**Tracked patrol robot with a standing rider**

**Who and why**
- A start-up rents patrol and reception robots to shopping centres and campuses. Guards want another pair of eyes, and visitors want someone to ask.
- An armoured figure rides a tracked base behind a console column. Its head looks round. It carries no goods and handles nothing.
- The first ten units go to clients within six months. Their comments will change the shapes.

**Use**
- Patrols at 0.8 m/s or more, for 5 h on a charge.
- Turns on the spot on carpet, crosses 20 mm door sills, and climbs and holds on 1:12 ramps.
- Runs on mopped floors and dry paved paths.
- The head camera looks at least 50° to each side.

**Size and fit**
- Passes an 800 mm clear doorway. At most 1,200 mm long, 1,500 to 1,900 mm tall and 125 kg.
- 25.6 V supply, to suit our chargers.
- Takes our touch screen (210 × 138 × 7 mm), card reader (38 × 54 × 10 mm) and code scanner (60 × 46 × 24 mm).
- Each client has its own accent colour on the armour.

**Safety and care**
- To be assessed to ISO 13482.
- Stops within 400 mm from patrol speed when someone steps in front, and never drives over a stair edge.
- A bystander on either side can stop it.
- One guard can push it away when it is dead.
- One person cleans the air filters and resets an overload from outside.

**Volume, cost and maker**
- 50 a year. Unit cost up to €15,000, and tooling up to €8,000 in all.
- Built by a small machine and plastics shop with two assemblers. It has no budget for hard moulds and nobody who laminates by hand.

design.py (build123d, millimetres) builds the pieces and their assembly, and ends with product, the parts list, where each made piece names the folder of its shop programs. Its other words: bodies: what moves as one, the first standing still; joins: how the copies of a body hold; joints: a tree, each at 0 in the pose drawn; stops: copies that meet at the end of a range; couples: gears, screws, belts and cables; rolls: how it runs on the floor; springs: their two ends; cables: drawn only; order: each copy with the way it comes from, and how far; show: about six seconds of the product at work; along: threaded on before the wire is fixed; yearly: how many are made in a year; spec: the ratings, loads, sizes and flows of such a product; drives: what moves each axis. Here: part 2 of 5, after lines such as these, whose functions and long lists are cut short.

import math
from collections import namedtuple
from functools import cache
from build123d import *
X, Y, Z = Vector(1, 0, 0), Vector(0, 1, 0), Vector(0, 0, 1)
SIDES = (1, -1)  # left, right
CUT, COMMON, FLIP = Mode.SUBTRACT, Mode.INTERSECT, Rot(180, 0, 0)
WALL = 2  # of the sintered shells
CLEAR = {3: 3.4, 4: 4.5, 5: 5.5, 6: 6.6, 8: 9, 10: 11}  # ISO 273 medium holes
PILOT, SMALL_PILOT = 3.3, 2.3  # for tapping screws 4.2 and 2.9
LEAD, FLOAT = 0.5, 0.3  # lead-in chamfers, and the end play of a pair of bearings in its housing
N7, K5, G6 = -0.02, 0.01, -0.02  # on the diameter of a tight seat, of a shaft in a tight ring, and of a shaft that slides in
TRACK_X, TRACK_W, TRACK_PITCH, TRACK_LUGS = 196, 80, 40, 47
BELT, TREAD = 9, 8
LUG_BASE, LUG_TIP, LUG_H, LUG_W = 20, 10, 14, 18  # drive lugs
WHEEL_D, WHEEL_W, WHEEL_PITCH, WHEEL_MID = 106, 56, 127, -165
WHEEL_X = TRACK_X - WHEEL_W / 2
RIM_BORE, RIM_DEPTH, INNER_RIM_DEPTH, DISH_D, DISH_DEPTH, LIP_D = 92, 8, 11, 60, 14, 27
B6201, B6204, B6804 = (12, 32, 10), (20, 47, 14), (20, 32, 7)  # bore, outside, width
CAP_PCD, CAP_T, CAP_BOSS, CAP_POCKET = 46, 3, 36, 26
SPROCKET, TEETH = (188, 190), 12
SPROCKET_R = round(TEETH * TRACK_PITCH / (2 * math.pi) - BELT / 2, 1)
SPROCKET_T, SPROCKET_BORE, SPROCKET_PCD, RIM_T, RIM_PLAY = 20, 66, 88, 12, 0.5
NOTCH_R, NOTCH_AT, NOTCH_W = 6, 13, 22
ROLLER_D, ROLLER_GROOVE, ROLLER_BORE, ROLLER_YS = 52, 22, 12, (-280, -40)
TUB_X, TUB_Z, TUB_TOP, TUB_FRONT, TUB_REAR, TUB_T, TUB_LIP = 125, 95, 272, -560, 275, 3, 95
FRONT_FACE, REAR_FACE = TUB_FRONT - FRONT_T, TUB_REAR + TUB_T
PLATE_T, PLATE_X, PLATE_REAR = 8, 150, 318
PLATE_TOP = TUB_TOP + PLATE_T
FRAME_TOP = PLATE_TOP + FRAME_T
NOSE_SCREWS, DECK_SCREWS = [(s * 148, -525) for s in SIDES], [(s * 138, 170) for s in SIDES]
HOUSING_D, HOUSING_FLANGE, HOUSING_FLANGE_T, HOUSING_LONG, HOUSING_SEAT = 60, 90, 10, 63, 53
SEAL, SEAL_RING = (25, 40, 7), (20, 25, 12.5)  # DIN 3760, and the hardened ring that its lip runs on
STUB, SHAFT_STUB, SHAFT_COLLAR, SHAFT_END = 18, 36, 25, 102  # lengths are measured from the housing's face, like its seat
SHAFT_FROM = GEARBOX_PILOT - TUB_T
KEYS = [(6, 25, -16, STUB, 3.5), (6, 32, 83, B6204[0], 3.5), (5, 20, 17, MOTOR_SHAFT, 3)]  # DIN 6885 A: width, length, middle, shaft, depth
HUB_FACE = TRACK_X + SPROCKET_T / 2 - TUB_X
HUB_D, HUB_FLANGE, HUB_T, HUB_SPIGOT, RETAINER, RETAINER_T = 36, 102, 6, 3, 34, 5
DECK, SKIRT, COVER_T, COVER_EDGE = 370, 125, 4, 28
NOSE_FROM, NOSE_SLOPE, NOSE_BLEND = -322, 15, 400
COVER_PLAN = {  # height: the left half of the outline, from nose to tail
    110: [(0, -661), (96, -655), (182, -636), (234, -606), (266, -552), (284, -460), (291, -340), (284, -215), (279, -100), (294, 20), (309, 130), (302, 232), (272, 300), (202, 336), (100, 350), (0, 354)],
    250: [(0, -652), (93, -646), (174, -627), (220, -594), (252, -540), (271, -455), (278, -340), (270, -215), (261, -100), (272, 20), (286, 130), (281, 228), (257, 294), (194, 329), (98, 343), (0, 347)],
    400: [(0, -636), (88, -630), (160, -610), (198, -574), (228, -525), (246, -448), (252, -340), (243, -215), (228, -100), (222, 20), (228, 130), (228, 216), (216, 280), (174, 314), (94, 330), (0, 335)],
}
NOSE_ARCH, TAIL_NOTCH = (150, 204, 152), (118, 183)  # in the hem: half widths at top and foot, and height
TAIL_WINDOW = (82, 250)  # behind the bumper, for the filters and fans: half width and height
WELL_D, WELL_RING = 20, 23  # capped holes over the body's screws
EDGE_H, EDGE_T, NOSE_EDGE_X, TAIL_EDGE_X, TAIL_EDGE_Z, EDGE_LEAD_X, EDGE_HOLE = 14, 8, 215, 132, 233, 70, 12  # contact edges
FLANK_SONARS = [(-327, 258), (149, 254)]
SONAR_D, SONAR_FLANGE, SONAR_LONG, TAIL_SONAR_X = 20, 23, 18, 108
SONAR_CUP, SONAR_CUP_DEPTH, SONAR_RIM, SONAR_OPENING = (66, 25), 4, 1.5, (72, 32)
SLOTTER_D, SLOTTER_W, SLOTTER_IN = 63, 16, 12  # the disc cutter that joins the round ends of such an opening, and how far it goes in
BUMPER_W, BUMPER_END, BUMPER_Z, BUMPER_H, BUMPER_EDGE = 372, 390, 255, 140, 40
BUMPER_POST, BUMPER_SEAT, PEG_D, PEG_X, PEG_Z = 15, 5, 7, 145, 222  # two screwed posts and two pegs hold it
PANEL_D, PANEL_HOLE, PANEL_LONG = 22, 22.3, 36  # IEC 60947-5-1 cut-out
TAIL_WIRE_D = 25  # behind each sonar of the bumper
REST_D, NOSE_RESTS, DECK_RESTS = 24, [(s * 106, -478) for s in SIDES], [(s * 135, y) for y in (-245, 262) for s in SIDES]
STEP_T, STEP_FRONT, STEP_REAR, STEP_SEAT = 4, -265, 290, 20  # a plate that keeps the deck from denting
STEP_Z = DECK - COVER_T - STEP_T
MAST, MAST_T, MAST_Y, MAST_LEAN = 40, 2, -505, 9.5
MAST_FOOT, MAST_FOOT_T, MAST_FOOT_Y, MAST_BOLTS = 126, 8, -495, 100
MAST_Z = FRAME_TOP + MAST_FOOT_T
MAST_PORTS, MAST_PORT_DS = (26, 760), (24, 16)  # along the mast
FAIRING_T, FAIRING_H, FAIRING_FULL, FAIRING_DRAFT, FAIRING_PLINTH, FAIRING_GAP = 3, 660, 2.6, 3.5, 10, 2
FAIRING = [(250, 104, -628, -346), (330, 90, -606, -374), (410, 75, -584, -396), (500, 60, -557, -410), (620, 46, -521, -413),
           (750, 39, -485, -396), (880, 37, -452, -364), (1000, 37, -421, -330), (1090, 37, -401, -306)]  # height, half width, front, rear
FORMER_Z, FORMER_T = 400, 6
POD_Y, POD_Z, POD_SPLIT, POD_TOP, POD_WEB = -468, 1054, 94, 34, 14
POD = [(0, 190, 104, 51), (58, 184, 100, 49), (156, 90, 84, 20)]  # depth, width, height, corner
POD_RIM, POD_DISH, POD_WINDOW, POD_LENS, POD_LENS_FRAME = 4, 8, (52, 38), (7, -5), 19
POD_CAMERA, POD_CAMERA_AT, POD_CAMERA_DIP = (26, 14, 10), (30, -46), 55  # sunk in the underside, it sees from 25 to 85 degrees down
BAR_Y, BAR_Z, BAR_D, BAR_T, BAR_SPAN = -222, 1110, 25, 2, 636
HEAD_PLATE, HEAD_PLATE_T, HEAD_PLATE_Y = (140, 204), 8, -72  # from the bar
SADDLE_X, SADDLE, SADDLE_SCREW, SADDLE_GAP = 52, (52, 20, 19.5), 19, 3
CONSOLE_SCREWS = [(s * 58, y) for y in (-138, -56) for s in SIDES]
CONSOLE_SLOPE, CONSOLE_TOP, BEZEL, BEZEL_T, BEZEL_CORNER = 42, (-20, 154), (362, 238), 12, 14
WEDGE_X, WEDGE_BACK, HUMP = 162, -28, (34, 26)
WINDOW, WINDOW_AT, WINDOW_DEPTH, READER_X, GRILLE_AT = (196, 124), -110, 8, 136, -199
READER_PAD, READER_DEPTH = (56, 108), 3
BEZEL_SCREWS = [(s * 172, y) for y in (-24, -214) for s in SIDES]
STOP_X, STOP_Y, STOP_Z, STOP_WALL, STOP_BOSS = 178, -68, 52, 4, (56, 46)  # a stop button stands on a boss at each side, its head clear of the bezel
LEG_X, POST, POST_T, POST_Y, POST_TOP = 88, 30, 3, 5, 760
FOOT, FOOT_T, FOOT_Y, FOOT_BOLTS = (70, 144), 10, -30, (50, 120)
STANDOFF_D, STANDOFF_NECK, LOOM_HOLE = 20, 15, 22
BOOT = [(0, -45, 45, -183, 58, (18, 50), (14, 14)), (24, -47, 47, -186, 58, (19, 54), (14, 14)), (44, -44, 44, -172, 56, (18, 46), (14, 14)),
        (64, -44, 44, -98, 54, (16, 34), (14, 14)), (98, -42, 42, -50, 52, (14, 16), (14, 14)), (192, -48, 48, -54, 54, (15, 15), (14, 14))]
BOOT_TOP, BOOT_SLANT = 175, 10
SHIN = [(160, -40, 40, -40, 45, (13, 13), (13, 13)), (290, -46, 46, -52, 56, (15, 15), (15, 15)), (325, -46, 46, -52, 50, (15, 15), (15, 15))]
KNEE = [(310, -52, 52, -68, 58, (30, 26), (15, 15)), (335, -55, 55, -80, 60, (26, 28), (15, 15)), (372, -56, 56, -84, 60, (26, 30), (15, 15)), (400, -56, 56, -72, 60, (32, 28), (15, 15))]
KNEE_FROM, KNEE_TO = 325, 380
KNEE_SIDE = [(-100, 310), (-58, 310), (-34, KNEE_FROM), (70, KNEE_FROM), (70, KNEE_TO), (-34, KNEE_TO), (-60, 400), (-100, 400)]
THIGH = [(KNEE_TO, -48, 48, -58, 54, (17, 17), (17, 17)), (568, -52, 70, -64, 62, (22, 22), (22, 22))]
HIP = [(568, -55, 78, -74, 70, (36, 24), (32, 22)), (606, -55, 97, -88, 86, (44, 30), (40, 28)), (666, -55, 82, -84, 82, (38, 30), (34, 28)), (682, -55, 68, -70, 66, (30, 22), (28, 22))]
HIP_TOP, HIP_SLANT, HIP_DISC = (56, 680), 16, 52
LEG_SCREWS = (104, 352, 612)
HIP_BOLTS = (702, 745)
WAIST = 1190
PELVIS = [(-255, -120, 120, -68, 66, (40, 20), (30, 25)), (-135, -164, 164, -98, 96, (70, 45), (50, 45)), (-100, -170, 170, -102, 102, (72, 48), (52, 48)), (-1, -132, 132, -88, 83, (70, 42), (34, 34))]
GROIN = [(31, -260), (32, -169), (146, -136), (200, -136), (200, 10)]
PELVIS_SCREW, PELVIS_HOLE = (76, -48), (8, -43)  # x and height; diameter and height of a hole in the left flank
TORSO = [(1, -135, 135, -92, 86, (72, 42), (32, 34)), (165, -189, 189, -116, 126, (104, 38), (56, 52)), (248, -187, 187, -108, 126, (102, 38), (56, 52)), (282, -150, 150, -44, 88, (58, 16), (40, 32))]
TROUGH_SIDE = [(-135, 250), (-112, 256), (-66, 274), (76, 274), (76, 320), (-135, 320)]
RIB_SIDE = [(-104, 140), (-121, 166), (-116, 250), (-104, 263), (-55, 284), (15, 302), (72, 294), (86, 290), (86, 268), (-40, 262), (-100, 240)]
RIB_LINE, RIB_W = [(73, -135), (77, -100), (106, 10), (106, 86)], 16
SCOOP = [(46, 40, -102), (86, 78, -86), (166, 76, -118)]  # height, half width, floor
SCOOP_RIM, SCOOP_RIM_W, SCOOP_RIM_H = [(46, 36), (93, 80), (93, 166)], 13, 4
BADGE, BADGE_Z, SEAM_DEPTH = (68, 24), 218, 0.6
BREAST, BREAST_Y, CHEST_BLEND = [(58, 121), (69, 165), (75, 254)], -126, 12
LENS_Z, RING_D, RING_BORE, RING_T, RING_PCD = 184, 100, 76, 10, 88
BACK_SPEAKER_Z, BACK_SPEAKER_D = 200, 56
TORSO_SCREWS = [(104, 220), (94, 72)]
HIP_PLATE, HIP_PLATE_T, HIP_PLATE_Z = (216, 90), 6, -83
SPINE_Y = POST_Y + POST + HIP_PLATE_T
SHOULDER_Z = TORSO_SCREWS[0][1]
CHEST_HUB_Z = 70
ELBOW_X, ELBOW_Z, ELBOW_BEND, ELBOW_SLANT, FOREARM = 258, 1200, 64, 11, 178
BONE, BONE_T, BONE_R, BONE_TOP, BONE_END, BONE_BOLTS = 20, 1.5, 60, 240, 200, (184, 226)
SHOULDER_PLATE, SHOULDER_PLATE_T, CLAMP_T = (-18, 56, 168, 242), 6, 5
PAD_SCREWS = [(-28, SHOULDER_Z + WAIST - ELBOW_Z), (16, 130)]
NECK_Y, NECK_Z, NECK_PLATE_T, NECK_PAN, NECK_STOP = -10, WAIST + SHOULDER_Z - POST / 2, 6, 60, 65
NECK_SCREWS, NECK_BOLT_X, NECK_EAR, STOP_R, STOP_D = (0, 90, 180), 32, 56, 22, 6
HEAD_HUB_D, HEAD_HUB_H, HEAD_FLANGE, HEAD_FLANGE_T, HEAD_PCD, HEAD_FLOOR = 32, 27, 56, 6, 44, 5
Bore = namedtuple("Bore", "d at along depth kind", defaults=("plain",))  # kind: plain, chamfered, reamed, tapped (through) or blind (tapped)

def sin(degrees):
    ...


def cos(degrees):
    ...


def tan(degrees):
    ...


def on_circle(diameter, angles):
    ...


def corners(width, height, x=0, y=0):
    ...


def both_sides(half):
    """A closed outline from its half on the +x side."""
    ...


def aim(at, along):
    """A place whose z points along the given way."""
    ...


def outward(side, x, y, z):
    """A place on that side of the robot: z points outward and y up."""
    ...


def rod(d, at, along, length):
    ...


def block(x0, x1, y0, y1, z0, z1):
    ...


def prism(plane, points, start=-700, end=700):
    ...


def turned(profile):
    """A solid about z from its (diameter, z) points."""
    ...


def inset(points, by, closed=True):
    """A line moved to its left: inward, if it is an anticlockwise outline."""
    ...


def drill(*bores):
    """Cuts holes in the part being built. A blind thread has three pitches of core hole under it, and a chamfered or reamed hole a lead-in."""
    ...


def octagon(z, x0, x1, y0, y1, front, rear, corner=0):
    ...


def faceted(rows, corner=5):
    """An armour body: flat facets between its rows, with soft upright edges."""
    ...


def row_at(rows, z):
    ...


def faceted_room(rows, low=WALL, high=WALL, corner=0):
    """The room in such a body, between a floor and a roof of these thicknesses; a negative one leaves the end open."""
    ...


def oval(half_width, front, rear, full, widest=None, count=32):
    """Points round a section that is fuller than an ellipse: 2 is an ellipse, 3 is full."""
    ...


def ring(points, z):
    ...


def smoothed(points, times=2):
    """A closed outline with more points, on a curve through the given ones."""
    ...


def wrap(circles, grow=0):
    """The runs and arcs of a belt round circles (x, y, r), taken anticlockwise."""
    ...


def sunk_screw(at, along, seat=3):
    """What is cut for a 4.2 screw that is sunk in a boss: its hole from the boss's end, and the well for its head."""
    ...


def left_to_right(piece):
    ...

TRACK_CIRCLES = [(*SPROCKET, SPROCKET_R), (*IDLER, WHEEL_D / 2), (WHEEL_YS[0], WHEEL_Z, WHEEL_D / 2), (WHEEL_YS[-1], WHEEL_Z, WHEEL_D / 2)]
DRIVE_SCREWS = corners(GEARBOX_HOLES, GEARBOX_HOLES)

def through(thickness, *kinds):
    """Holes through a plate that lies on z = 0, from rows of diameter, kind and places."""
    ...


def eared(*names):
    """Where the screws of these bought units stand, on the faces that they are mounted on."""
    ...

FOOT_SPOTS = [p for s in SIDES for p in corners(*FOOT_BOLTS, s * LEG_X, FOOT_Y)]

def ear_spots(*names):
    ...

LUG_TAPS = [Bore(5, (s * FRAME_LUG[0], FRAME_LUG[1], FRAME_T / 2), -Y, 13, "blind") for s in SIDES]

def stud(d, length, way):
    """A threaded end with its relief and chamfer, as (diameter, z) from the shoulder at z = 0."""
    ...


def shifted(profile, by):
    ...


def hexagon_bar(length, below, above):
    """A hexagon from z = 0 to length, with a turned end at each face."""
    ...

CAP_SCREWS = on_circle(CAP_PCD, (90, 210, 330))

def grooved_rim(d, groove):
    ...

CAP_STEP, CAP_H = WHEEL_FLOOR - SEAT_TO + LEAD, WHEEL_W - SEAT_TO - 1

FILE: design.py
CAP_BACK = [(DISH_D - 0.2 - 2 * LEAD, 0), (DISH_D - 0.2, LEAD), (DISH_D - 0.2, CAP_STEP), (RIM_BORE - 1, CAP_STEP), (RIM_BORE - 1, CAP_STEP + CAP_T)]
CAP_FRONT = [(CAP_BOSS - 6, CAP_H), (CAP_BOSS, CAP_STEP + CAP_T), (RIM_BORE - 1, CAP_STEP + CAP_T)]
CAP_HOLES = [Bore(CLEAR[4], (x, y, CAP_STEP + CAP_T), -Z, CAP_STEP + CAP_T) for x, y in CAP_SCREWS]


def make_hub_cap():
    """Holds the bearings' outer rings and hides the axle nut."""
    with BuildPart() as cap:
        add(turned([(0, 0), *CAP_BACK[:-1], *CAP_FRONT[::-1], (0, CAP_H)]))
        drill(Bore(CAP_POCKET, (0, 0, 0), Z, CAP_H - 3), *CAP_HOLES)
    return cap.part


def make_return_roller():
    """Runs on its pin without a bush"""
    with BuildPart() as roller:
        add(turned([*grooved_rim(ROLLER_D, ROLLER_GROOVE), (0, WHEEL_W), (0, 0)]))
        drill(Bore(ROLLER_BORE, (0, 0, 0), Z, WHEEL_W, "reamed"))
    return roller.part


PIN_HEX, PIN_D, CLIP_D, CLIP_T = WHEEL_X - TUB_X - 0.3, ROLLER_BORE - 0.1, 9, 1.1  # groove to DIN 6799
PIN_CLIP = PIN_HEX + WHEEL_W + 0.6
PIN_INNER = [(10, 0), (10, -TUB_T + LEAD), *shifted(stud(10, 16, -1), -TUB_T + LEAD)]
PIN_OUTER = [(PIN_D, PIN_HEX), (PIN_D, PIN_CLIP), (CLIP_D, PIN_CLIP), (CLIP_D, PIN_CLIP + CLIP_T + 0.05), (PIN_D, PIN_CLIP + CLIP_T + 0.05), (PIN_D, PIN_CLIP + 4 - LEAD), (PIN_D - 2 * LEAD, PIN_CLIP + 4)]


def make_roller_pin():
    return hexagon_bar(PIN_HEX, PIN_INNER, PIN_OUTER)


def make_track():
    """An endless rubber track: tread bars outside, a row of drive lugs inside."""
    line = wrap(TRACK_CIRCLES, BELT / 2)
    arc = line.edges().filter_by(GeomType.CIRCLE).sort_by(SortBy.RADIUS)[-1]
    first = -math.atan2((arc @ 0).Y - SPROCKET[1], (arc @ 0).X - SPROCKET[0]) * arc.radius
    runs, marks = [arc], []
    while len(runs) < len(line.edges()):
        runs.append(min(line.edges(), key=lambda e: (e @ 0 - runs[-1] @ 1).length))
    for k in range(2 * TRACK_LUGS):
        s = (first + k * line.length / (2 * TRACK_LUGS)) % line.length
        for run in runs:
            if s <= run.length:
                marks.append(Plane(run @ (s / run.length), x_dir=run % (s / run.length), z_dir=Z).location)
                break
            s -= run.length
    inside, outside = BELT / 2, -BELT / 2
    with BuildPart() as track:
        with BuildSketch():
            add(Face(wrap(TRACK_CIRCLES, BELT)))
            with Locations(marks):
                Polygon((-4, outside - TREAD), (4, outside - TREAD), (7, 0), (-7, 0), align=None)
            add(Face(wrap(TRACK_CIRCLES)), mode=CUT)
        extrude(amount=TRACK_W / 2, both=True)
        with BuildSketch():
            with Locations(marks[::2]):
                Polygon((-LUG_BASE / 2, 1), (LUG_BASE / 2, 1), (LUG_BASE / 2, inside), (LUG_TIP / 2, inside + LUG_H), (-LUG_TIP / 2, inside + LUG_H), (-LUG_BASE / 2, inside), align=None)
        extrude(amount=LUG_W / 2, both=True)
    return track.part


# ---------------------------------------------------------------- Track drive

HOUSING_OUTSIDE = [(HOUSING_D - 2, HOUSING_LONG), (HOUSING_D, HOUSING_LONG - 1), (HOUSING_D, HOUSING_FLANGE_T), (HOUSING_FLANGE, HOUSING_FLANGE_T)]
HOUSING_BORE = [(B6204[1] + 2, 0), (B6204[1], 1), (B6204[1], HOUSING_SEAT + FLOAT), (SEAL[1], HOUSING_SEAT + FLOAT), (SEAL[1], HOUSING_LONG - 1), (SEAL[1] + 2, HOUSING_LONG)]
HOUSING_HOLES = [Bore(CLEAR[6], (x, y, HOUSING_FLANGE_T), -Z, HOUSING_FLANGE_T) for x, y in DRIVE_SCREWS]


def make_shaft_housing():
    """Centred by the gearbox's pilot, which also holds the inner bearing's outer ring."""
    with BuildPart() as housing:
        add(turned([*HOUSING_OUTSIDE, (HOUSING_FLANGE, 0), *HOUSING_BORE]))
        drill(*HOUSING_HOLES)
    return housing.part


COLLAR_FROM, COLLAR_TO, STUB_D = SHAFT_FROM + B6204[2], HOUSING_SEAT - B6204[2], STUB + G6
SHAFT_INNER = [(STUB_D - 2 * LEAD, SHAFT_FROM - SHAFT_STUB), (STUB_D, SHAFT_FROM - SHAFT_STUB + LEAD), (STUB_D, SHAFT_FROM), (B6204[0] - 2 * LEAD, SHAFT_FROM), (B6204[0] + K5, SHAFT_FROM + LEAD),
               (B6204[0] + K5, COLLAR_FROM), (SHAFT_COLLAR, COLLAR_FROM)]
SHAFT_OUTER = [(B6204[0] - 0.03 - 2 * LEAD, SHAFT_END), (B6204[0] - 0.03, SHAFT_END - LEAD), (B6204[0] - 0.03, HOUSING_SEAT + 1), (B6204[0] + K5, HOUSING_SEAT),
               (B6204[0] + K5, COLLAR_TO), (SHAFT_COLLAR, COLLAR_TO)]
SHAFT_TAP = Bore(8, (0, 0, SHAFT_END), -Z, 17, "blind")


def key_place(width, length, middle, shaft, depth):
    return Plane((shaft / 2 - depth, 0, middle), x_dir=Z, z_dir=X)


def make_sprocket_shaft():
    with BuildPart() as shaft:
        add(turned([(0, SHAFT_INNER[0][1]), *SHAFT_INNER, *SHAFT_OUTER[::-1], (0, SHAFT_END)]))
        for key in KEYS[:2]:
            with BuildSketch(key_place(*key)):
                SlotOverall(key[1], key[0])
            extrude(amount=key[0], mode=CUT)
        drill(SHAFT_TAP)
    return shaft.part


SPROCKET_SCREWS = on_circle(SPROCKET_PCD, (45, 135, 225, 315))
HUB_FROM, HUB_END, HUB_KEYWAY, HUB_KEYWAY_W = HOUSING_SEAT + SEAL_RING[2], SHAFT_END + 1, 12.8, KEYS[1][0] + 0.01  # DIN 6885, JS9


def hub_side(end, face, way):
    """From an end of the hub over a spigot to the flange's edge."""
    spigot, step = SPROCKET_BORE - 0.1, face - way * HUB_SPIGOT
    return [(HUB_D - 2 * LEAD, end), (HUB_D, end + way * LEAD), (HUB_D, step), (spigot - 2 * LEAD, step), (spigot, step + way * LEAD), (spigot, face), (HUB_FLANGE, face)]


HUB_BACK, HUB_FRONT = hub_side(HUB_FROM, HUB_FACE, 1), hub_side(HUB_END, HUB_FACE + HUB_T, -1)
HUB_HOLES = [Bore(CLEAR[6], (x, y, HUB_FACE + HUB_T), -Z, HUB_T) for x, y in SPROCKET_SCREWS]


def make_sprocket_hub():
    """Keyed to the shaft, where it clamps the seal's ring; the sprocket lies on one side of its flange and a rim on the other."""
    with BuildPart() as hub:
        add(turned([(0, HUB_FROM), *HUB_BACK, *HUB_FRONT[::-1], (0, HUB_END)]))
        drill(Bore(B6204[0], (0, 0, HUB_FROM), Z, HUB_END, "reamed"), *HUB_HOLES)
        add(block(0, HUB_KEYWAY, -HUB_KEYWAY_W / 2, HUB_KEYWAY_W / 2, HUB_FROM, HUB_END), mode=CUT)
    return hub.part


def make_hub_retainer():
    with BuildPart() as retainer:
        with BuildSketch():
            Circle(RETAINER / 2)
            Circle(CLEAR[8] / 2, mode=CUT)
        extrude(amount=RETAINER_T)
    return retainer.part


@cache
def sprocket_outline():
    notch = Face(wrap([(SPROCKET_R - NOTCH_AT, 0, NOTCH_R), (SPROCKET_R + 10, 0, NOTCH_W / 2 + 3)]))
    with BuildSketch() as outline:
        Circle(SPROCKET_R)
        with PolarLocations(0, TEETH):
            add(notch, mode=CUT)
    return outline.face()


def make_sprocket():
    with BuildPart() as sprocket:
        extrude(sprocket_outline(), SPROCKET_T, dir=Z)
        drill(Bore(SPROCKET_BORE, (0, 0, 0), Z, SPROCKET_T), *(Bore(CLEAR[6], (x, y, 0), Z, SPROCKET_T) for x, y in SPROCKET_SCREWS))
    return sprocket.part


RIM_HOLES = through(RIM_T, (6, "tapped", SPROCKET_SCREWS), (CLEAR[6], "plain", on_circle(SPROCKET_PCD, range(0, 360, 90))))


def make_sprocket_rim():
    """Carries one half of the track. The inner one is the nut of the sprocket's four screws; the outer one is turned to its plain holes."""
    with BuildPart() as rim:
        with BuildSketch():
            Circle(SPROCKET_R)
            Circle((SPROCKET_BORE + RIM_PLAY) / 2, mode=CUT)
        extrude(amount=RIM_T)
        drill(*RIM_HOLES)
    return rim.part


# ---------------------------------------------------------------- Base cover


def nose(y, under=0):
    """The sloping top of the nose at y, or a plane under it."""
    return Plane((0, y, DECK - (NOSE_FROM - y) * tan(NOSE_SLOPE)), x_dir=X, z_dir=(0, -sin(NOSE_SLOPE), cos(NOSE_SLOPE))).offset(-under)


@cache
def flanks(under):
    """The base's upright walls, as a solid."""
    return Solid.make_loft([ring(inset(smoothed(both_sides(half), 1), under), z) for z, half in COVER_PLAN.items()])


@cache
def hull(under=0):
    """The base's outer body, or one that lies so far under its skin."""
    tip, knee = nose(-720, under).origin, NOSE_FROM + under * tan(NOSE_SLOPE / 2)
    with BuildPart() as body:
        with BuildSketch(Plane.YZ):
            with BuildLine():
                FilletPolyline((500, DECK - under), (knee, DECK - under), (tip.Y, tip.Z), radius=NOSE_BLEND - under)
                Polyline((tip.Y, tip.Z), (tip.Y, 0), (500, 0), (500, DECK - under))
            make_face()
        extrude(amount=400, both=True)
        add(flanks(under), mode=COMMON)
        fillet([e for e in body.edges() if e.bounding_box().min.Z > 2 * SKIRT], COVER_EDGE - under)
    return body.part


@cache
def on_hull(start, way):
    """Where a line from inside leaves the base's skin; z points out and x lies level."""
    point, normal = max(hull().find_intersection_points(Axis(start, way)), key=lambda hit: hit[0].dot(Vector(way)))
    return Plane(point, x_dir=Z.cross(normal), z_dir=normal)


WELLS = [nose(y).location * Pos(x, 0, 0) for x, y in NOSE_SCREWS] + [Pos(x, y, DECK) for x, y in DECK_SCREWS]


def nose_edge_lead():
    return aim(on_hull((EDGE_LEAD_X, 0, NOSE_ARCH[2] + EDGE_H / 2 + 2), (0, -1, 0)).origin, Y)


def cup_seat(side, y, z):
    """A sonar's cup lies on a film of glue at the upper and the lower edge of its opening."""
    upper, middle, lower = (on_hull((0, y, z + k * SONAR_OPENING[1] / 2), (side, 0, 0)) for k in (1, 0, -1))
    return Plane((upper.origin + lower.origin) / 2, x_dir=middle.x_dir, z_dir=middle.z_dir).offset(0.05).location


def flank_sonars():
    return [cup_seat(s, y, z) for s in SIDES for y, z in FLANK_SONARS]


def sonar_slots():
    """Two cuts, one over the other, join the round ends of each opening: the middle of each cut's underside."""
    cuts = [(s, y, z + k * (SLOTTER_W - 1) / 2) for s in SIDES for y, z in FLANK_SONARS for k in SIDES]
    return [Vector(round(on_hull((0, y, z), (s, 0, 0)).origin.X) + s * (SLOTTER_D / 2 - SLOTTER_IN), y, z - SLOTTER_W / 2) for s, y, z in cuts]


BUMPER_POSTS = [Vector(tap.at) + Z * PLATE_TOP for tap in LUG_TAPS]


def bumper_pegs():
    return [on_hull((s * PEG_X, 0, PEG_Z), (0, 1, 0)).origin for s in SIDES]


MAST_OPENING, MAST_OPENING_R = MAST_FOOT + 6, 14


def cover_holes():
    square = lambda d, place: Bore(d, (place * Pos(0, 0, 1)).position, -Plane(place).z_dir, COVER_T + 8)
    length, width = SONAR_OPENING
    return [*(Bore(STANDOFF_NECK + 0.5, (x, y, DECK), -Z, COVER_T + 8) for x, y in FOOT_SPOTS), Bore(LOOM_HOLE, (LEG_X, POST_Y, DECK), -Z, COVER_T + 8),
            *(square(WELL_D, p) for p in WELLS), *(Bore(PEG_D + 0.5, p + Y * 2, -Y, COVER_T + 8) for p in bumper_pegs()),
            *(Bore(BUMPER_POST + 2, on_hull((p.X, 0, p.Z), (0, 1, 0)).origin + Y * 2, -Y, COVER_T + 8) for p in BUMPER_POSTS),
            Bore(EDGE_HOLE, nose_edge_lead().position - Y * 2, Y, COVER_T + 8), *(square(width, p * Pos(k * (length - width) / 2, 0)) for p in flank_sonars() for k in SIDES),
            *(square(TAIL_WIRE_D, on_hull((p.position.X, 0, BUMPER_Z), (0, 1, 0)).location) for p in TAIL_SONARS)]


def make_base_cover():
    crown, foot, high = NOSE_ARCH
    with BuildPart() as cover:
        add(hull())
        split(bisect_by=Plane.XY.offset(SKIRT))
        add(hull(COVER_T), mode=CUT)
        with BuildSketch(Plane((0, MAST_FOOT_Y, PLATE_TOP))):
            RectangleRounded(MAST_OPENING, MAST_OPENING, MAST_OPENING_R)
        extrude(amount=100, mode=CUT)
        add(prism(Plane.XZ, both_sides([(foot, SKIRT), (crown, high)]), -FRONT_FACE), mode=CUT)
        add([block(-half, half, PLATE_REAR, BUMPER_END, SKIRT, height) for half, height in (TAIL_NOTCH, TAIL_WINDOW)], mode=CUT)
        drill(*cover_holes())
        add([rod(SLOTTER_D, at, Z, SLOTTER_W) for at in sonar_slots()], mode=CUT)
    return cover.part


def make_step_plate():
    """Bonded under the deck with an elastic adhesive. It lies on the foot standoffs, the deck rests and the screw wells"""
    with BuildPart() as plate:
        with BuildSketch():
            with Locations((0, (STEP_FRONT + STEP_REAR) / 2)):
                RectangleRounded(2 * PLATE_X + 10, STEP_REAR - STEP_FRONT, 15)
            for d, spots in ((STANDOFF_NECK + 0.5, FOOT_SPOTS), (STEP_SEAT + 0.2, DECK_SCREWS), (LOOM_HOLE + 14, [(LEG_X, POST_Y)])):
                with Locations(spots):
                    Circle(d / 2, mode=CUT)
        extrude(amount=STEP_T)
    return plate.part


def make_screw_well():
    """Leads a body screw and its key down from the deck"""
    with BuildPart() as well:
        add(turned([(REST_D, 0), (REST_D, STEP_Z - FRAME_TOP), (STEP_SEAT, STEP_Z - FRAME_TOP), (STEP_SEAT, STEP_Z + 3 - FRAME_TOP), (REST_D - 8, STEP_Z + 3 - FRAME_TOP), (REST_D - 8, 0)]))
    return well.part


def make_sonar_cup():
    """An oval recess in the flank. The formed cover can't have it, so it is let in, with a thin rim over the cut edge"""
    length, width = SONAR_OPENING
    with BuildPart() as cup:
        with BuildSketch():
            SlotOverall(length + 6, width + 6)
        extrude(amount=SONAR_RIM)
        with BuildSketch():
            SlotOverall(length - 2, width - 3)
        extrude(amount=-SONAR_CUP_DEPTH - WALL)
        with BuildSketch(Plane.XY.offset(-SONAR_CUP_DEPTH)):
            Ellipse(SONAR_CUP[0] / 2, SONAR_CUP[1] / 2)
        extrude(amount=2 * SONAR_CUP_DEPTH, mode=CUT)
        Hole(SONAR_D / 2 + 0.1)
    return cup.part


def bumper_body(under):
    with BuildPart() as body:
        with BuildSketch(Plane((0, BUMPER_END - 100, BUMPER_Z))):
            RectangleRounded(BUMPER_W - 2 * under, 200 - 2 * under, BUMPER_EDGE + 10 - under)
        extrude(amount=BUMPER_H / 2 - under, both=True)
        fillet(body.edges().filter_by(Axis.Z, reverse=True), BUMPER_EDGE - under)
    return body.part


BUMPER_T = 3
TAIL_SONARS = [Plane((s * TAIL_SONAR_X, BUMPER_END, BUMPER_Z), x_dir=-X, z_dir=Y).location for s in SIDES]
TAIL_EDGE = Plane((0, BUMPER_END, TAIL_EDGE_Z), x_dir=-X, z_dir=Y).location


def make_bumper():
    """Also the hatch over the filters and fans: two screws, reached from outside, hold its posts on the body frame."""
    with BuildPart() as room:
        add(bumper_body(BUMPER_T))
        add([rod(PEG_D + 4, p - Y * 5, Y, 70) for p in bumper_pegs()] + [rod(BUMPER_POST, p, Y, 70) for p in BUMPER_POSTS], mode=CUT)
    with BuildPart() as bumper:
        add(bumper_body(0))
        add(room.part, mode=CUT)
        add(hull(), mode=CUT)
        add([rod(BUMPER_POST, p, Y, 20) for p in BUMPER_POSTS])
        add([aim(p, -Y) * turned([(0, -3), (PEG_D, -3), (PEG_D, 7), (PEG_D - 3, 10), (0, 10)]) for p in bumper_pegs()])
        drill(*(bore for p in BUMPER_POSTS for bore in (Bore(CLEAR[5], p, Y, BUMPER_SEAT), Bore(BUMPER_POST - 5, p + Y * BUMPER_SEAT, Y, 70))))
        drill(*(Bore(SONAR_D + 0.2, p.position, -Y, BUMPER_T) for p in TAIL_SONARS), Bore(EDGE_HOLE, TAIL_EDGE.position, -Y, BUMPER_T))
    return bumper.part


def cover_rest(top):
    with BuildPart() as rest:
        Cylinder(REST_D / 2, DECK - FRAME_TOP, align=(Align.CENTER, Align.CENTER, Align.MIN))
        split(bisect_by=top, keep=Keep.BOTTOM)
        drill(Bore(CLEAR[6], (0, 0, 0), Z, 10), Bore(REST_D - 8, (0, 0, 8), Z, 100))
    return rest.part


def make_nose_rest():
    """The cover lies on it"""
    y = NOSE_RESTS[0][1]
    return cover_rest(Plane(Pos(0, -y, -FRAME_TOP) * nose(y, COVER_T).location))


def make_deck_rest():
    return cover_rest(Plane.XY.offset(STEP_Z - FRAME_TOP))


STANDOFF_H = DECK - FRAME_TOP
STANDOFF_TOP = [(STANDOFF_NECK - 2 * LEAD, STANDOFF_H), (STANDOFF_NECK, STANDOFF_H - LEAD), (STANDOFF_NECK, STEP_Z - FRAME_TOP), (STANDOFF_D, STEP_Z - FRAME_TOP)]


def make_foot_standoff():
    """Bonded into the step plate, which lies on its shoulder; a foot's screw clamps through it"""
    with BuildPart() as standoff:
        add(turned([*STANDOFF_TOP, (STANDOFF_D, 0), (CLEAR[8], 0), (CLEAR[8], STANDOFF_H)]))
    return standoff.part


# ---------------------------------------------------------------- Column and console

BAR = Pos(0, BAR_Y, BAR_Z)
MAST_AXIS = Plane((0, MAST_Y, MAST_Z), x_dir=X, z_dir=(0, sin(MAST_LEAN), cos(MAST_LEAN)))
MAST_TOP = BAR_Z - BAR_D / 2 - HEAD_PLATE_T
MAST_LONG = (MAST_TOP - MAST_Z) / cos(MAST_LEAN)
FORMER_SCREW = (FORMER_Z + 22 - MAST_Z) / cos(MAST_LEAN)
MAST_HOLES = [Bore(MAST_PORT_DS[0], (0, MAST / 2, MAST_PORTS[0]), -Y, 8), Bore(MAST_PORT_DS[1], (0, -MAST / 2, MAST_PORTS[1]), Y, 8), Bore(PILOT, (0, -MAST / 2, FORMER_SCREW), Y, 8)]


def square_tube(size, wall, start, end):
    with BuildPart() as tube:
        with BuildSketch(Plane.XY.offset(start)):
            RectangleRounded(size, size, wall)
            Rectangle(size - 2 * wall, size - 2 * wall, mode=CUT)
        extrude(amount=end - start)
    return tube.part


def make_mast():
    """Both ends are cut level"""
    level = Plane((0, 0, 0), x_dir=X, z_dir=(0, -sin(MAST_LEAN), cos(MAST_LEAN)))
    with BuildPart() as mast:
        add(square_tube(MAST, MAST_T, -10, MAST_LONG + 10))
        split(bisect_by=level)
        split(bisect_by=level.offset(MAST_TOP - MAST_Z), keep=Keep.BOTTOM)
        drill(*MAST_HOLES)
    return mast.part


MAST_FOOT_TAPS = through(MAST_FOOT_T, (8, "tapped", corners(MAST_BOLTS, MAST_BOLTS)))


def make_mast_foot():
    """Screwed from below, so that the column comes off whole"""
    with BuildPart() as foot:
        with BuildSketch():
            RectangleRounded(MAST_FOOT, MAST_FOOT, 12)
        extrude(amount=MAST_FOOT_T)
        drill(*MAST_FOOT_TAPS)
    return foot.part


MAST_MOUTH = MAST_Y + (MAST_TOP - MAST_Z) * tan(MAST_LEAN) - BAR_Y
SADDLE_SCREWS = corners(2 * SADDLE_X, 2 * SADDLE_SCREW)


def mast_head_taps():
    computer = [(x, y - BAR_Y) for x, y in ear_spots("Display computer")]
    return through(HEAD_PLATE_T, (6, "tapped", SADDLE_SCREWS), (4, "tapped", CONSOLE_SCREWS + computer))


def make_mast_head():
    """Carries the console and the handlebar"""
    with BuildPart() as head:
        with BuildSketch():
            with Locations((0, HEAD_PLATE_Y)):
                RectangleRounded(*HEAD_PLATE, 8)
            with Locations((0, MAST_MOUTH)):
                RectangleRounded(MAST - 8, MAST - 8, 5, mode=CUT)
        extrude(amount=HEAD_PLATE_T)
        drill(*mast_head_taps())
    return head.part


def make_handlebar():
    with BuildPart() as bar:
        with BuildSketch(Plane.YZ):
            Circle(BAR_D / 2)
            Circle(BAR_D / 2 - BAR_T, mode=CUT)
        extrude(amount=BAR_SPAN / 2, both=True)
    return bar.part


SADDLE_LOW = SADDLE_GAP - BAR_D / 2
SADDLE_HOLES = [Bore(CLEAR[6], (s * SADDLE_SCREW, SADDLE[2], SADDLE[1] / 2), -Y, SADDLE[2] - SADDLE_LOW) for s in SIDES]


@cache
def saddle_outline():
    with BuildSketch() as outline:
        with Locations((0, (SADDLE[2] + SADDLE_LOW) / 2)):
            RectangleRounded(SADDLE[0], SADDLE[2] - SADDLE_LOW, 2)
        with Locations((0, -BAR_D)):
            SlotCenterToCenter(2 * BAR_D, BAR_D, rotation=90, mode=CUT)
    return outline.face()


def make_bar_saddle():
    """Its legs stay clear of the mast head, so that its screws squeeze the bar"""
    with BuildPart() as saddle:
        extrude(saddle_outline(), SADDLE[1], dir=Z)
        drill(*SADDLE_HOLES)
    return saddle.part


COLUMN_FOOT = nose(MAST_FOOT_Y)

@cache
def column(under=0):
    """The fairing's left half about its foot on the nose, or a body so far under its skin. Its draft runs on past the middle."""
    sections, lean = [], tan(FAIRING_DRAFT)
    for z, w, front, rear in FAIRING:
        middle, depth = (front + rear) / 2, (rear - front) / 2
        half = [(x, y - (y - middle) / depth * lean * x) for x, y in oval(w, front, rear, FAIRING_FULL)[:17]]
        run_on = [[(-k * FAIRING_PLINTH, end + way * k * FAIRING_PLINTH * lean) for k in (1, 2)] for end, way in ((front, -1), (rear, 1))]
        points = [(x, y, z) for x, y in inset([*run_on[0][::-1], *half, *run_on[1]], under, closed=False)]
        sections.append(Wire([Edge.make_spline(points, parameters=list(range(len(points)))), Edge.make_line(points[-1], points[0])]))
    return Solid.make_loft([COLUMN_FOOT.to_local_coords(section) for section in sections])


def both_halves(left):
    half = left.split(Plane.YZ)
    return [half, half.mirror(Plane.YZ)]


def make_fairing_left():
    with BuildPart() as half:
        add(column())
        add(block(0, 200, -300, 600, FAIRING_GAP, FAIRING_H), mode=COMMON)
        add(column(FAIRING_T), mode=CUT)
    return half.part


def make_fairing_right():
    return left_to_right(make_fairing_left())


def mast_room(grow=0.0, back=0):
    return MAST_AXIS * block(-MAST / 2 - 0.3, MAST / 2 + 0.3, -MAST / 2 - grow, MAST / 2 + grow + back, -50, MAST_LONG + 50)


FORMER = Pos(0, MAST_Y, FORMER_Z)


def make_fairing_former():
    """Screwed to the mast; both halves of the fairing are bonded to its edge"""
    here = FORMER.inverse()
    with BuildPart() as former:
        add(both_halves(here * COLUMN_FOOT.location * column(FAIRING_T + 0.05) & block(-200, 200, -200, 200, 0, FORMER_T)))
        add(here * MAST_AXIS.location * block(-14, 14, -MAST / 2 - 4, -MAST / 2, FORMER_SCREW - 22, FORMER_SCREW + 9))
        add(here * mast_room(back=200), mode=CUT)
        add(here * MAST_AXIS.location * rod(CLEAR[4], (0, -MAST / 2, FORMER_SCREW), -Y, 6), mode=CUT)
    return former.part


POD_AT = Pos(0, POD_Y, POD_Z)
POD_WALL = POD_DISH + WALL + 8
POD_BOSS = POD_WALL - 2
POD_SCREWS = [(s * 32, POD_WEB) for s in SIDES]
POD_FACE_SCREWS = [(s * 62, 0) for s in SIDES]
POD_EYE = Plane((0, *POD_CAMERA_AT), x_dir=X, z_dir=(0, cos(POD_CAMERA_DIP), sin(POD_CAMERA_DIP)))


def pod_section(y, width, height, corner, under=0):
    face = Face.make_rect(width - 2 * under, height - 2 * under)
    return Plane.XZ.offset(-y) * face.fillet_2d(corner - under, face.vertices())


def camera_room(grow):
    width, height, depth = POD_CAMERA
    return POD_EYE * block(-width / 2 - 0.2 - grow, width / 2 + 0.2 + grow, -height / 2 - 0.2 - grow, height / 2 + 0.2 + grow, -20, depth + grow)


@cache
def pod_whole():
    """The scanner's housing before it is split; its web clamps the mast."""
    here, (last, *rear) = POD_AT.inverse(), POD[-1]
    room = [(POD_WALL + WALL, *POD[0][1:]), POD[1], (last - WALL, *rear)]
    with BuildPart() as hollow:
        loft([pod_section(*row, WALL + 0.7) for row in room], ruled=True)
        add([camera_room(WALL), block(-100, 100, 52, last, POD_WEB - 1.5, POD_WEB + 1.5), *(rod(12, (x, POD_SPLIT - 18, z), Y, last) for x, z in POD_SCREWS)], mode=CUT)
    with BuildPart() as pod:
        loft([pod_section(*row) for row in POD], ruled=True)
        add(hollow.part, mode=CUT)
        extrude(pod_section(*POD[0], POD_RIM - 0.2), POD_WALL, dir=Y, mode=CUT)
        add([block(-32, 32, 0, 30, -25, 25), camera_room(0), POD_EYE * block(-5, 5, -3, 3, 0, POD_CAMERA[2] + WALL)], mode=CUT)
        add(prism(Plane.YZ, [(40, 58), (64, POD_TOP), (last + 1, POD_TOP), (last + 1, 58)]), mode=CUT)
        add(both_halves(here * COLUMN_FOOT.location * (column(-0.6) & block(-200, 200, -300, 600, FAIRING_H - 100, FAIRING_H + 0.6))), mode=CUT)
        add(here * mast_room(), mode=CUT)
        drill(*(Bore(CLEAR[3], (x, 0, z), Y, POD_WALL + WALL) for x, z in POD_FACE_SCREWS))
        for x, z in POD_SCREWS:
            drill(Bore(PILOT, (x, POD_SPLIT + 0.5, z), -Y, 16), *sunk_screw((x, POD_SPLIT + 0.5, z), Y))
    return pod.part


def make_pod():
    with BuildPart() as pod:
        add(pod_whole())
        split(bisect_by=Plane.XZ.offset(-POD_SPLIT))
    return pod.part


def make_pod_collar():
    with BuildPart() as collar:
        add(pod_whole())
        split(bisect_by=Plane.XZ.offset(-POD_SPLIT - 0.5), keep=Keep.BOTTOM)
    return collar.part


def make_pod_face():
    """A light dish with the scanner's window."""
    with BuildPart() as face:
        extrude(pod_section(*POD[0], POD_RIM), POD_DISH + WALL, dir=Y)
        loft([pod_section(*POD[0], POD_RIM + 2), pod_section(POD_DISH, *POD[0][1:], POD_RIM + 6)], ruled=True, mode=CUT)
        add([rod(9, (x, POD_DISH + WALL, z), Y, POD_BOSS - POD_DISH - WALL) for x, z in POD_FACE_SCREWS])
        add(block(-POD_WINDOW[0] / 2, POD_WINDOW[0] / 2, 0, 20, -POD_WINDOW[1] / 2, POD_WINDOW[1] / 2), mode=CUT)
        drill(*(Bore(SMALL_PILOT, (x, POD_BOSS, z), -Y, POD_BOSS - POD_DISH - 1.2) for x, z in POD_FACE_SCREWS))
    return face.part


# The console's face: x across, y up the slope from its top edge, z out of it.
CONSOLE_FACE = Plane((0, *CONSOLE_TOP), x_dir=X, z_dir=(0, -sin(CONSOLE_SLOPE), cos(CONSOLE_SLOPE)))
BEZEL_AT = BAR * CONSOLE_FACE.location
FLOOR = -BAR_D / 2


def make_console_tray():
    """A wedge with a flange for the bezel, a hump that goes over the handlebar, and a hollow boss on each side for a stop button."""
    under = CONSOLE_FACE.offset(-BEZEL_T)
    side = [(-260, FLOOR), (HUMP[0], FLOOR), (HUMP[0], HUMP[1] - 10), (HUMP[0] - 10, HUMP[1]), (WEDGE_BACK + 6, HUMP[1]), (WEDGE_BACK, HUMP[1] + 6), (WEDGE_BACK, 200), (-260, 200)]
    with BuildPart() as tray:
        add(prism(Plane.YZ, side, -WEDGE_X, WEDGE_X))
        add(prism(Plane.YZ, inset(side, WALL), WALL - WEDGE_X, WEDGE_X - WALL), mode=CUT)
        add([rod(2 * (WEDGE_BACK - STOP_Y) - WALL, (s * WEDGE_X, STOP_Y, STOP_Z), -s * X, STOP_WALL) for s in SIDES])
        split(bisect_by=under, keep=Keep.BOTTOM)
        (root, crown), high = STOP_BOSS, STOP_X - WEDGE_X
        with Locations([outward(s, WEDGE_X, STOP_Y, STOP_Z) for s in SIDES]):
            add(turned([(0, 0), (root, 0), (crown, high), (0, high)]))
            add(turned([(0, -STOP_WALL), (root - WALL, -STOP_WALL), (crown - WALL, high - STOP_WALL), (0, high - STOP_WALL)]), mode=CUT)
        with BuildSketch(under):
            with Locations((0, -BEZEL[1] / 2)):
                RectangleRounded(*BEZEL, BEZEL_CORNER)
            with Locations((0, -BEZEL[1] / 2 - 1)):
                Rectangle(2 * (WEDGE_X - WALL), BEZEL[1] - 12, mode=CUT)
            with Locations(BEZEL_SCREWS):
                Circle(CLEAR[3] / 2, mode=CUT)
        extrude(amount=-WALL)
        add(block(WALL - WEDGE_X, WEDGE_X - WALL, WEDGE_BACK, HUMP[0] - WALL, FLOOR, FLOOR + WALL), mode=CUT)
        add(block(-49, 49, MAST_MOUTH - MAST / 2, WEDGE_BACK - 12, FLOOR, FLOOR + WALL), mode=CUT)
        with BuildSketch(Plane.YZ):
            with Locations((0, -BAR_D)):
                SlotCenterToCenter(2 * BAR_D, BAR_D + 1, rotation=90)
        extrude(amount=WEDGE_X, both=True, mode=CUT)
        drill(*(Bore(PANEL_HOLE, (s * STOP_X, STOP_Y, STOP_Z), -s * X, STOP_WALL) for s in SIDES), *(Bore(CLEAR[4], (x, y, FLOOR), Z, WALL) for x, y in CONSOLE_SCREWS))
    return tray.part


BEZEL_RIBS = [(0, BEZEL_SCREWS[0][1], BEZEL[0] - WALL, WALL), *((x, -BEZEL[1] / 2, WALL, BEZEL[1] - WALL) for x in (-READER_X, -BEZEL_SCREWS[0][0], BEZEL_SCREWS[0][0]))]


def make_console_bezel():
    """The sloping face, with a sunk window, the card reader's bevelled recess, and a grille."""
    bosses = [((BEZEL_AT.inverse() * p).position, UNITS[name].ear_z) for name in ON_BEZEL for p in eared(name)]
    bosses = [(p.X, p.Y, -p.Z + ear_z) for p, ear_z in bosses] + [(x, y, BEZEL_T) for x, y in BEZEL_SCREWS]
    with BuildPart() as bezel:
        with BuildSketch():
            with Locations((0, -BEZEL[1] / 2)):
                RectangleRounded(*BEZEL, BEZEL_CORNER)
        extrude(amount=-BEZEL_T)
        fillet(bezel.edges().group_by(Axis.Z)[-1], 3)
        with BuildSketch(Plane.XY.offset(-WALL)):
            with Locations((0, -BEZEL[1] / 2)):
                RectangleRounded(BEZEL[0] - 2 * WALL - 1, BEZEL[1] - 2 * WALL - 1, BEZEL_CORNER - WALL)
        extrude(amount=-BEZEL_T, mode=CUT)
        with BuildSketch():
            for x, y, width, height in BEZEL_RIBS:
                with Locations((x, y)):
                    Rectangle(width, height)
        extrude(amount=WALL - BEZEL_T)
        with BuildSketch():
            with Locations((0, WINDOW_AT)):
                Rectangle(WINDOW[0] + 3 * WALL, WINDOW[1] + 3 * WALL)
        extrude(amount=-WINDOW_DEPTH)
        with BuildSketch():
            with Locations((0, WINDOW_AT)):
                Rectangle(*WINDOW)
            with Locations((0, GRILLE_AT)), GridLocations(6.5, 14, 21, 2):
                SlotOverall(11, 2.5, rotation=90)
        extrude(amount=-WINDOW_DEPTH, mode=CUT)
        with BuildSketch():
            with Locations((READER_X, WINDOW_AT - 2)):
                RectangleRounded(READER_PAD[0] + WALL, READER_PAD[1] + WALL, 6)
        extrude(amount=-READER_DEPTH - WALL)
        add([rod(8, (x, y, -WALL), -Z, depth - WALL) for x, y, depth in bosses])
        with BuildSketch():
            with Locations((READER_X, WINDOW_AT - 2)):
                RectangleRounded(*READER_PAD, 6)
        extrude(amount=-READER_DEPTH, taper=45, mode=CUT)
        drill(*(Bore(SMALL_PILOT, (x, y, -depth), Z, 8) for x, y, depth in bosses))
    return bezel.part


# ---------------------------------------------------------------- The rider's skeleton


FOOT_TAPS = through(FOOT_T, (8, "tapped", corners(*FOOT_BOLTS, 0, FOOT_Y)))


def make_foot_plate():
    with BuildPart() as plate:
        with BuildSketch():
            with Locations((0, FOOT_Y)):
                RectangleRounded(*FOOT, 10)
            with Locations((0, POST_Y)):
                Circle(LOOM_HOLE / 2, mode=CUT)
        extrude(amount=FOOT_T)
        drill(*FOOT_TAPS)
    return plate.part


POST_HOLES = [Bore(PILOT, (0, POST / 2, z), -Y, 8) for z in LEG_SCREWS] + [Bore(CLEAR[6], (0, POST / 2, z), -Y, POST) for z in HIP_BOLTS]


def drilled_tube(start, end, holes):
    with BuildPart() as tube:
        add(square_tube(POST, POST_T, start, end))
        drill(*holes)
    return tube.part


def make_leg_post():
    return drilled_tube(FOOT_T, POST_TOP, POST_HOLES)


def make_hip_plate():
    with BuildPart() as plate:
        with BuildSketch():
            with Locations((0, HIP_PLATE_Z)):
                RectangleRounded(*HIP_PLATE, 6)
            with Locations([(s * LEG_X, DECK + z - WAIST) for s in SIDES for z in HIP_BOLTS]):
                Circle(CLEAR[6] / 2, mode=CUT)
            with Locations([(s * PELVIS_SCREW[0], PELVIS_SCREW[1]) for s in SIDES]):
                Circle(3, mode=CUT)
        extrude(amount=HIP_PLATE_T)
    return plate.part


SPINE_FROM, SPINE_TO = HIP_PLATE_Z - HIP_PLATE[1] / 2 + 8, SHOULDER_Z - POST / 2
SPINE_HOLES = [Bore(PILOT, (0, -POST / 2, CHEST_HUB_Z + z), Y, 8) for z in (-46, 46)]


def make_spine():
    return drilled_tube(SPINE_FROM, SPINE_TO, SPINE_HOLES)


SHOULDER_HALF = ELBOW_X - BONE / 2 - SHOULDER_PLATE_T
SHOULDER_HOLES = [Bore(*hole) for s in SIDES for hole in ((CLEAR[6], (POST / 2, 0, s * NECK_BOLT_X), -X, POST), (CLEAR[4], (0, POST / 2, s * TORSO_SCREWS[0][0]), -Y, POST),
                                                          (PILOT, (0, POST / 2, s * (ELBOW_X + PAD_SCREWS[0][0])), -Y, 8))]


def make_shoulder_bar():
    return drilled_tube(-SHOULDER_HALF, SHOULDER_HALF, SHOULDER_HOLES)


def make_shoulder_plate():
    """Its slots let the hand meet the bar without strain."""
    y0, y1, z0, z1 = SHOULDER_PLATE
    with BuildPart() as plate:
        with BuildSketch():
            with Locations(((y0 + y1) / 2, (z0 + z1) / 2)):
                RectangleRounded(y1 - y0, z1 - z0, 8)
            with Locations([(0, z) for z in BONE_BOLTS]):
                SlotOverall(CLEAR[6] + 4, CLEAR[6], rotation=90, mode=CUT)
        extrude(amount=SHOULDER_PLATE_T)
    return plate.part


def tube_clamp(width, bolts):
    """Leads the pull of two bolts into a tube's side walls."""
    with BuildPart() as clamp:
        with BuildSketch():
            with Locations((0, sum(bolts) / 2)):
                RectangleRounded(width, bolts[1] - bolts[0] + 20, 4)
            with Locations([(0, z) for z in bolts]):
                Circle(CLEAR[6] / 2, mode=CUT)
        extrude(amount=CLAMP_T)
    return clamp.part


def make_arm_clamp():
    return tube_clamp(BONE, BONE_BOLTS)


def make_hip_clamp():
    return tube_clamp(POST, HIP_BOLTS)


def make_neck_clamp():
    return tube_clamp(POST, (-NECK_BOLT_X, NECK_BOLT_X))


REACH = Vector(0, -sin(ELBOW_BEND), -cos(ELBOW_BEND))
WRIST = Plane(REACH * FOREARM, x_dir=X, z_dir=REACH)
HAND_SCREW = 12
BONE_HOLES = [Bore(CLEAR[6], (BONE / 2, 0, z), -X, BONE) for z in BONE_BOLTS] + [Bore(PILOT, WRIST.from_local_coords((0, -BONE / 2, z)), WRIST.y_dir, 8) for z in (HAND_SCREW, -HAND_SCREW - 4)]


def make_arm_tube():
    with BuildPart() as tube:
        with BuildLine() as line:
            FilletPolyline((0, 0, BONE_TOP), (0, 0, 0), REACH * BONE_END, radius=BONE_R)
        with BuildSketch(Plane.XY.offset(BONE_TOP)):
            RectangleRounded(BONE, BONE, BONE_T)
            Rectangle(BONE - 2 * BONE_T, BONE - 2 * BONE_T, mode=CUT)
        sweep(path=line.wire())
        drill(*BONE_HOLES)
    return tube.part


# ---------------------------------------------------------------- Legs: sleeves that are stacked on the posts

POST_ROOM = block(-POST / 2 - 0.25, POST / 2 + 0.25, POST_Y - POST / 2 - 0.5, POST_Y + POST / 2, -10, 900)
BOOT_RIM = Plane((0, 0, BOOT_TOP), x_dir=X, z_dir=(0, sin(BOOT_SLANT), cos(BOOT_SLANT)))


def sleeve(outer, room, screw=None):
    """A hollow body that is keyed by the post; at the height of its screw a boss reaches the post from behind."""
    at = (0, POST_Y + POST / 2, screw)
    with BuildPart() as shell:
        add(outer)
        add(room - rod(13, at, Y, 100) if screw else room, mode=CUT)
        add(POST_ROOM, mode=CUT)
        if screw:
            drill(*sunk_screw(at, Y))
    return shell.part


def make_boot():
    return sleeve(faceted(BOOT, 4).split(BOOT_RIM, Keep.BOTTOM), faceted_room(BOOT, low=-1).split(BOOT_RIM.offset(-WALL), Keep.BOTTOM), LEG_SCREWS[0])


def make_shin():
    return sleeve(faceted(SHIN).split(BOOT_RIM), faceted_room(SHIN).split(BOOT_RIM.offset(WALL)))


def make_knee_guard():
    """A band with a cap that stands over shin and thigh in front."""
    over = [octagon(KNEE_TO, -51, 51, -59.5, 70, (17, 17), (2, 2)), octagon(KNEE_FROM, -46.5, 46.5, -52.5, 70, (15, 15), (2, 2))]
    with BuildPart() as body:
        add(faceted(KNEE, 8))
        add(prism(Plane.YZ, KNEE_SIDE), mode=COMMON)
        extrude(over[0], 30, dir=Z, mode=CUT)
        extrude(over[1], 30, dir=-Z, mode=CUT)
    return sleeve(body.part, faceted_room(KNEE, KNEE_FROM - KNEE[0][0] + WALL, KNEE[-1][0] - KNEE_TO + WALL, 6), LEG_SCREWS[1])


@cache
def make_thigh_left():
    return sleeve(faceted(THIGH), faceted_room(THIGH))


def make_thigh_right():
    return left_to_right(make_thigh_left())


@cache
def make_hip_guard_left():
    top = Plane((HIP_TOP[0], 0, HIP_TOP[1]), x_dir=Y, z_dir=(-sin(HIP_SLANT), 0, cos(HIP_SLANT)))
    low, high = (Vector(row[2], 0, row[0]) for row in HIP[1:3])
    out = Y.cross(high - low).normalized()
    with BuildPart() as body:
        add(faceted(HIP, 8))
        split(bisect_by=top, keep=Keep.BOTTOM)
        add(aim((low + high) / 2, out) * turned([(0, -1), (HIP_DISC, -1), (HIP_DISC, 2), (HIP_DISC - 3, 3.5), (0, 3.5)]))
    return sleeve(body.part, faceted_room(HIP, corner=6).split(top.offset(-WALL), Keep.BOTTOM), LEG_SCREWS[2])


def make_hip_guard_right():
    return left_to_right(make_hip_guard_left())


# ---------------------------------------------------------------- Pelvis and torso: front and back halves


def half_of(whole, y, keep):
    with BuildPart() as half:
        add(whole)
        split(bisect_by=Plane((0, y, 0), z_dir=Y), keep=keep)
    return half.part


@cache
def pelvis_whole():
    """Its two screws nip the hip plate between the halves."""
    front, rear = SPINE_Y - POST / 2 - HIP_PLATE_T, SPINE_Y - POST / 2
    screws = [(s * PELVIS_SCREW[0], PELVIS_SCREW[1]) for s in SIDES]
    outline = both_sides(GROIN)
    with BuildPart() as room:
        add(faceted_room(PELVIS, corner=6))
        add(prism(Plane.XZ, inset(outline, WALL)), mode=COMMON)
        add([rod(d, (x, y, z), way, 150) for x, z in screws for d, y, way in ((11, front, -Y), (13, rear, Y))], mode=CUT)
    with BuildPart() as pelvis:
        add(faceted(PELVIS, 8))
        add(prism(Plane.XZ, outline), mode=COMMON)
        add(room.part, mode=CUT)
        add([block(s * LEG_X - POST / 2 - 0.25, s * LEG_X + POST / 2 + 0.25, POST_Y - POST / 2 - 0.25, front + 0.25, -200, -130) for s in SIDES], mode=CUT)
        add(block(-110, 110, -35, 62, -10, 0), mode=CUT)
        drill(Bore(PELVIS_HOLE[0], (row_at(PELVIS, PELVIS_HOLE[1])[2] + 5, 0, PELVIS_HOLE[1]), -X, 12))
        for x, z in screws:
            drill(Bore(PILOT, (x, front, z), -Y, 20), *sunk_screw((x, rear, z), Y))
    return pelvis.part


def make_pelvis_front():
    return half_of(pelvis_whole(), POST_Y + POST / 2, Keep.BOTTOM)


def make_pelvis_back():
    return half_of(pelvis_whole(), POST_Y + POST / 2, Keep.TOP)


RING_SCREWS = on_circle(RING_PCD, (90, 210, 330))
BACK_Y = TORSO[1][4]


def scoop(grow):
    rows = [(z + dz * grow, w + grow, floor + grow) for (z, w, floor), dz in zip(SCOOP, (-1, 0, 1))]
    return Solid.make_loft([Wire.make_polygon([(-w - 14, floor - 40, z), (w + 14, floor - 40, z), (w - 10, floor, z), (10 - w, floor, z)]) for z, w, floor in rows], ruled=True)


def trough(grow):
    """The hollow that the head stands in, between the collar's ribs."""
    return prism(Plane.YZ, inset(TROUGH_SIDE, -grow)) & prism(Plane.XY, both_sides([(x + RIB_W / 2, y) for x, y in RIB_LINE]))


def scoop_rim():
    """The collar's ribs run on down the belly, and meet under the scoop."""
    line = [(-x, z) for x, z in reversed(SCOOP_RIM)] + SCOOP_RIM
    band = prism(Plane.XZ, line + inset(line, SCOOP_RIM_W, closed=False)[::-1], 70, 130)
    return band & Pos(0, -SCOOP_RIM_H, 0) * faceted(TORSO[:2], 10)


def badge_seat():
    """The middle of the slanted facet on the left breast."""
    z, _, side, front, _, (across, back), _ = row_at(TORSO, BADGE_Z)
    along, up = Vector(across, back, 0), Vector(0, TORSO[2][3] - TORSO[1][3], TORSO[2][0] - TORSO[1][0])
    return Plane((side - across / 2, front + back / 2, z), x_dir=along, z_dir=along.cross(up))


def blended(body):
    """Rounds the level edge at which chest and back turn into the shoulders."""
    top = TORSO[2][0]
    return body.fillet(CHEST_BLEND, body.edges().filter_by_position(Axis.Z, top - 0.1, top + 0.1))


@cache
def torso_whole():
    (high_x, high_z), (low_x, low_z) = TORSO_SCREWS
    front, rear = SPINE_Y - POST / 2, SPINE_Y + POST / 2
    breast = both_sides(BREAST)
    rib = prism(Plane.YZ, RIB_SIDE) & prism(Plane.XY, [*((x + RIB_W, y) for x, y in RIB_LINE), *RIB_LINE[::-1]])
    ears = [p.position - Z * WAIST for p in eared("Back speaker")]
    with BuildPart() as room:
        add(faceted_room(TORSO, corner=8))
        add([trough(WALL), scoop(WALL + 0.5)], mode=CUT)
        add(prism(Plane.XZ, inset(breast, WALL + 1), 80, -BREAST_Y - WALL) & block(-100, 100, -200, 0, 0, 244))
        add([rod(11, (s * high_x, front, high_z), -Y, 160) for s in SIDES], mode=CUT)
        add([rod(13, (s * high_x, rear, high_z), Y, 160) for s in SIDES] + [rod(13, (s * low_x, -150, low_z), Y, 300) for s in SIDES], mode=CUT)
        add([rod(8, p, -Y, 8) for p in ears], mode=CUT)
    with BuildPart() as torso:
        add([blended(faceted(TORSO, 10)), scoop_rim()])
        add([trough(0), scoop(0)], mode=CUT)
        with BuildSketch(badge_seat().offset(-SEAM_DEPTH)):
            RectangleRounded(*BADGE, 4)
        extrude(amount=3, mode=CUT)
        add([rib, rib.mirror(Plane.YZ), block(-RIB_LINE[-1][0], RIB_LINE[-1][0], 76, 86, 268, 290)])
        add(prism(Plane.XZ, breast, 84, 130) & blended(prism(Plane.YZ, [(BREAST_Y, 100), (-80, 100), (-80, 256), (-114, 256), (BREAST_Y, TORSO[2][0])])))
        add(room.part, mode=CUT)
        add(block(-110, 110, -35, 62, 0, 10), mode=CUT)
        add(block(-200, 200, NECK_Y, rear + 0.25, SHOULDER_Z - POST / 2 - 0.5, SHOULDER_Z + POST / 2 + 0.5) - block(-150, 150, -100, 100, 0, 300), mode=CUT)
        drill(Bore(HEAD_HUB_D + 4, (0, NECK_Y, 260), Z, 30), Bore(RING_BORE, (0, BREAST_Y, LENS_Z), Y, WALL), Bore(BACK_SPEAKER_D + 0.5, (0, BACK_Y, BACK_SPEAKER_Z), -Y, 4))
        drill(*(Bore(CLEAR[3], (x, BREAST_Y, LENS_Z + z), Y, WALL) for x, z in RING_SCREWS), *(Bore(SMALL_PILOT, p - Y * 8, Y, 8) for p in ears))
        for s in SIDES:
            drill(Bore(PILOT, (s * high_x, front, high_z), -Y, 20), *sunk_screw((s * high_x, rear, high_z), Y, 4))
            drill(Bore(PILOT, (s * low_x, NECK_Y, low_z), -Y, 16), Bore(CLEAR[4], (s * low_x, NECK_Y, low_z), Y, 4), Bore(9, (s * low_x, NECK_Y + 3, low_z), Y, 150))
    return torso.part


def front_bosses():
    """The upper bosses of the front half reach on past the parting to the shoulder bar."""
    x, z = TORSO_SCREWS[0]
    return [rod(12, (s * x, NECK_Y - 1, z), Y, SPINE_Y - POST / 2 - NECK_Y + 1) for s in SIDES]
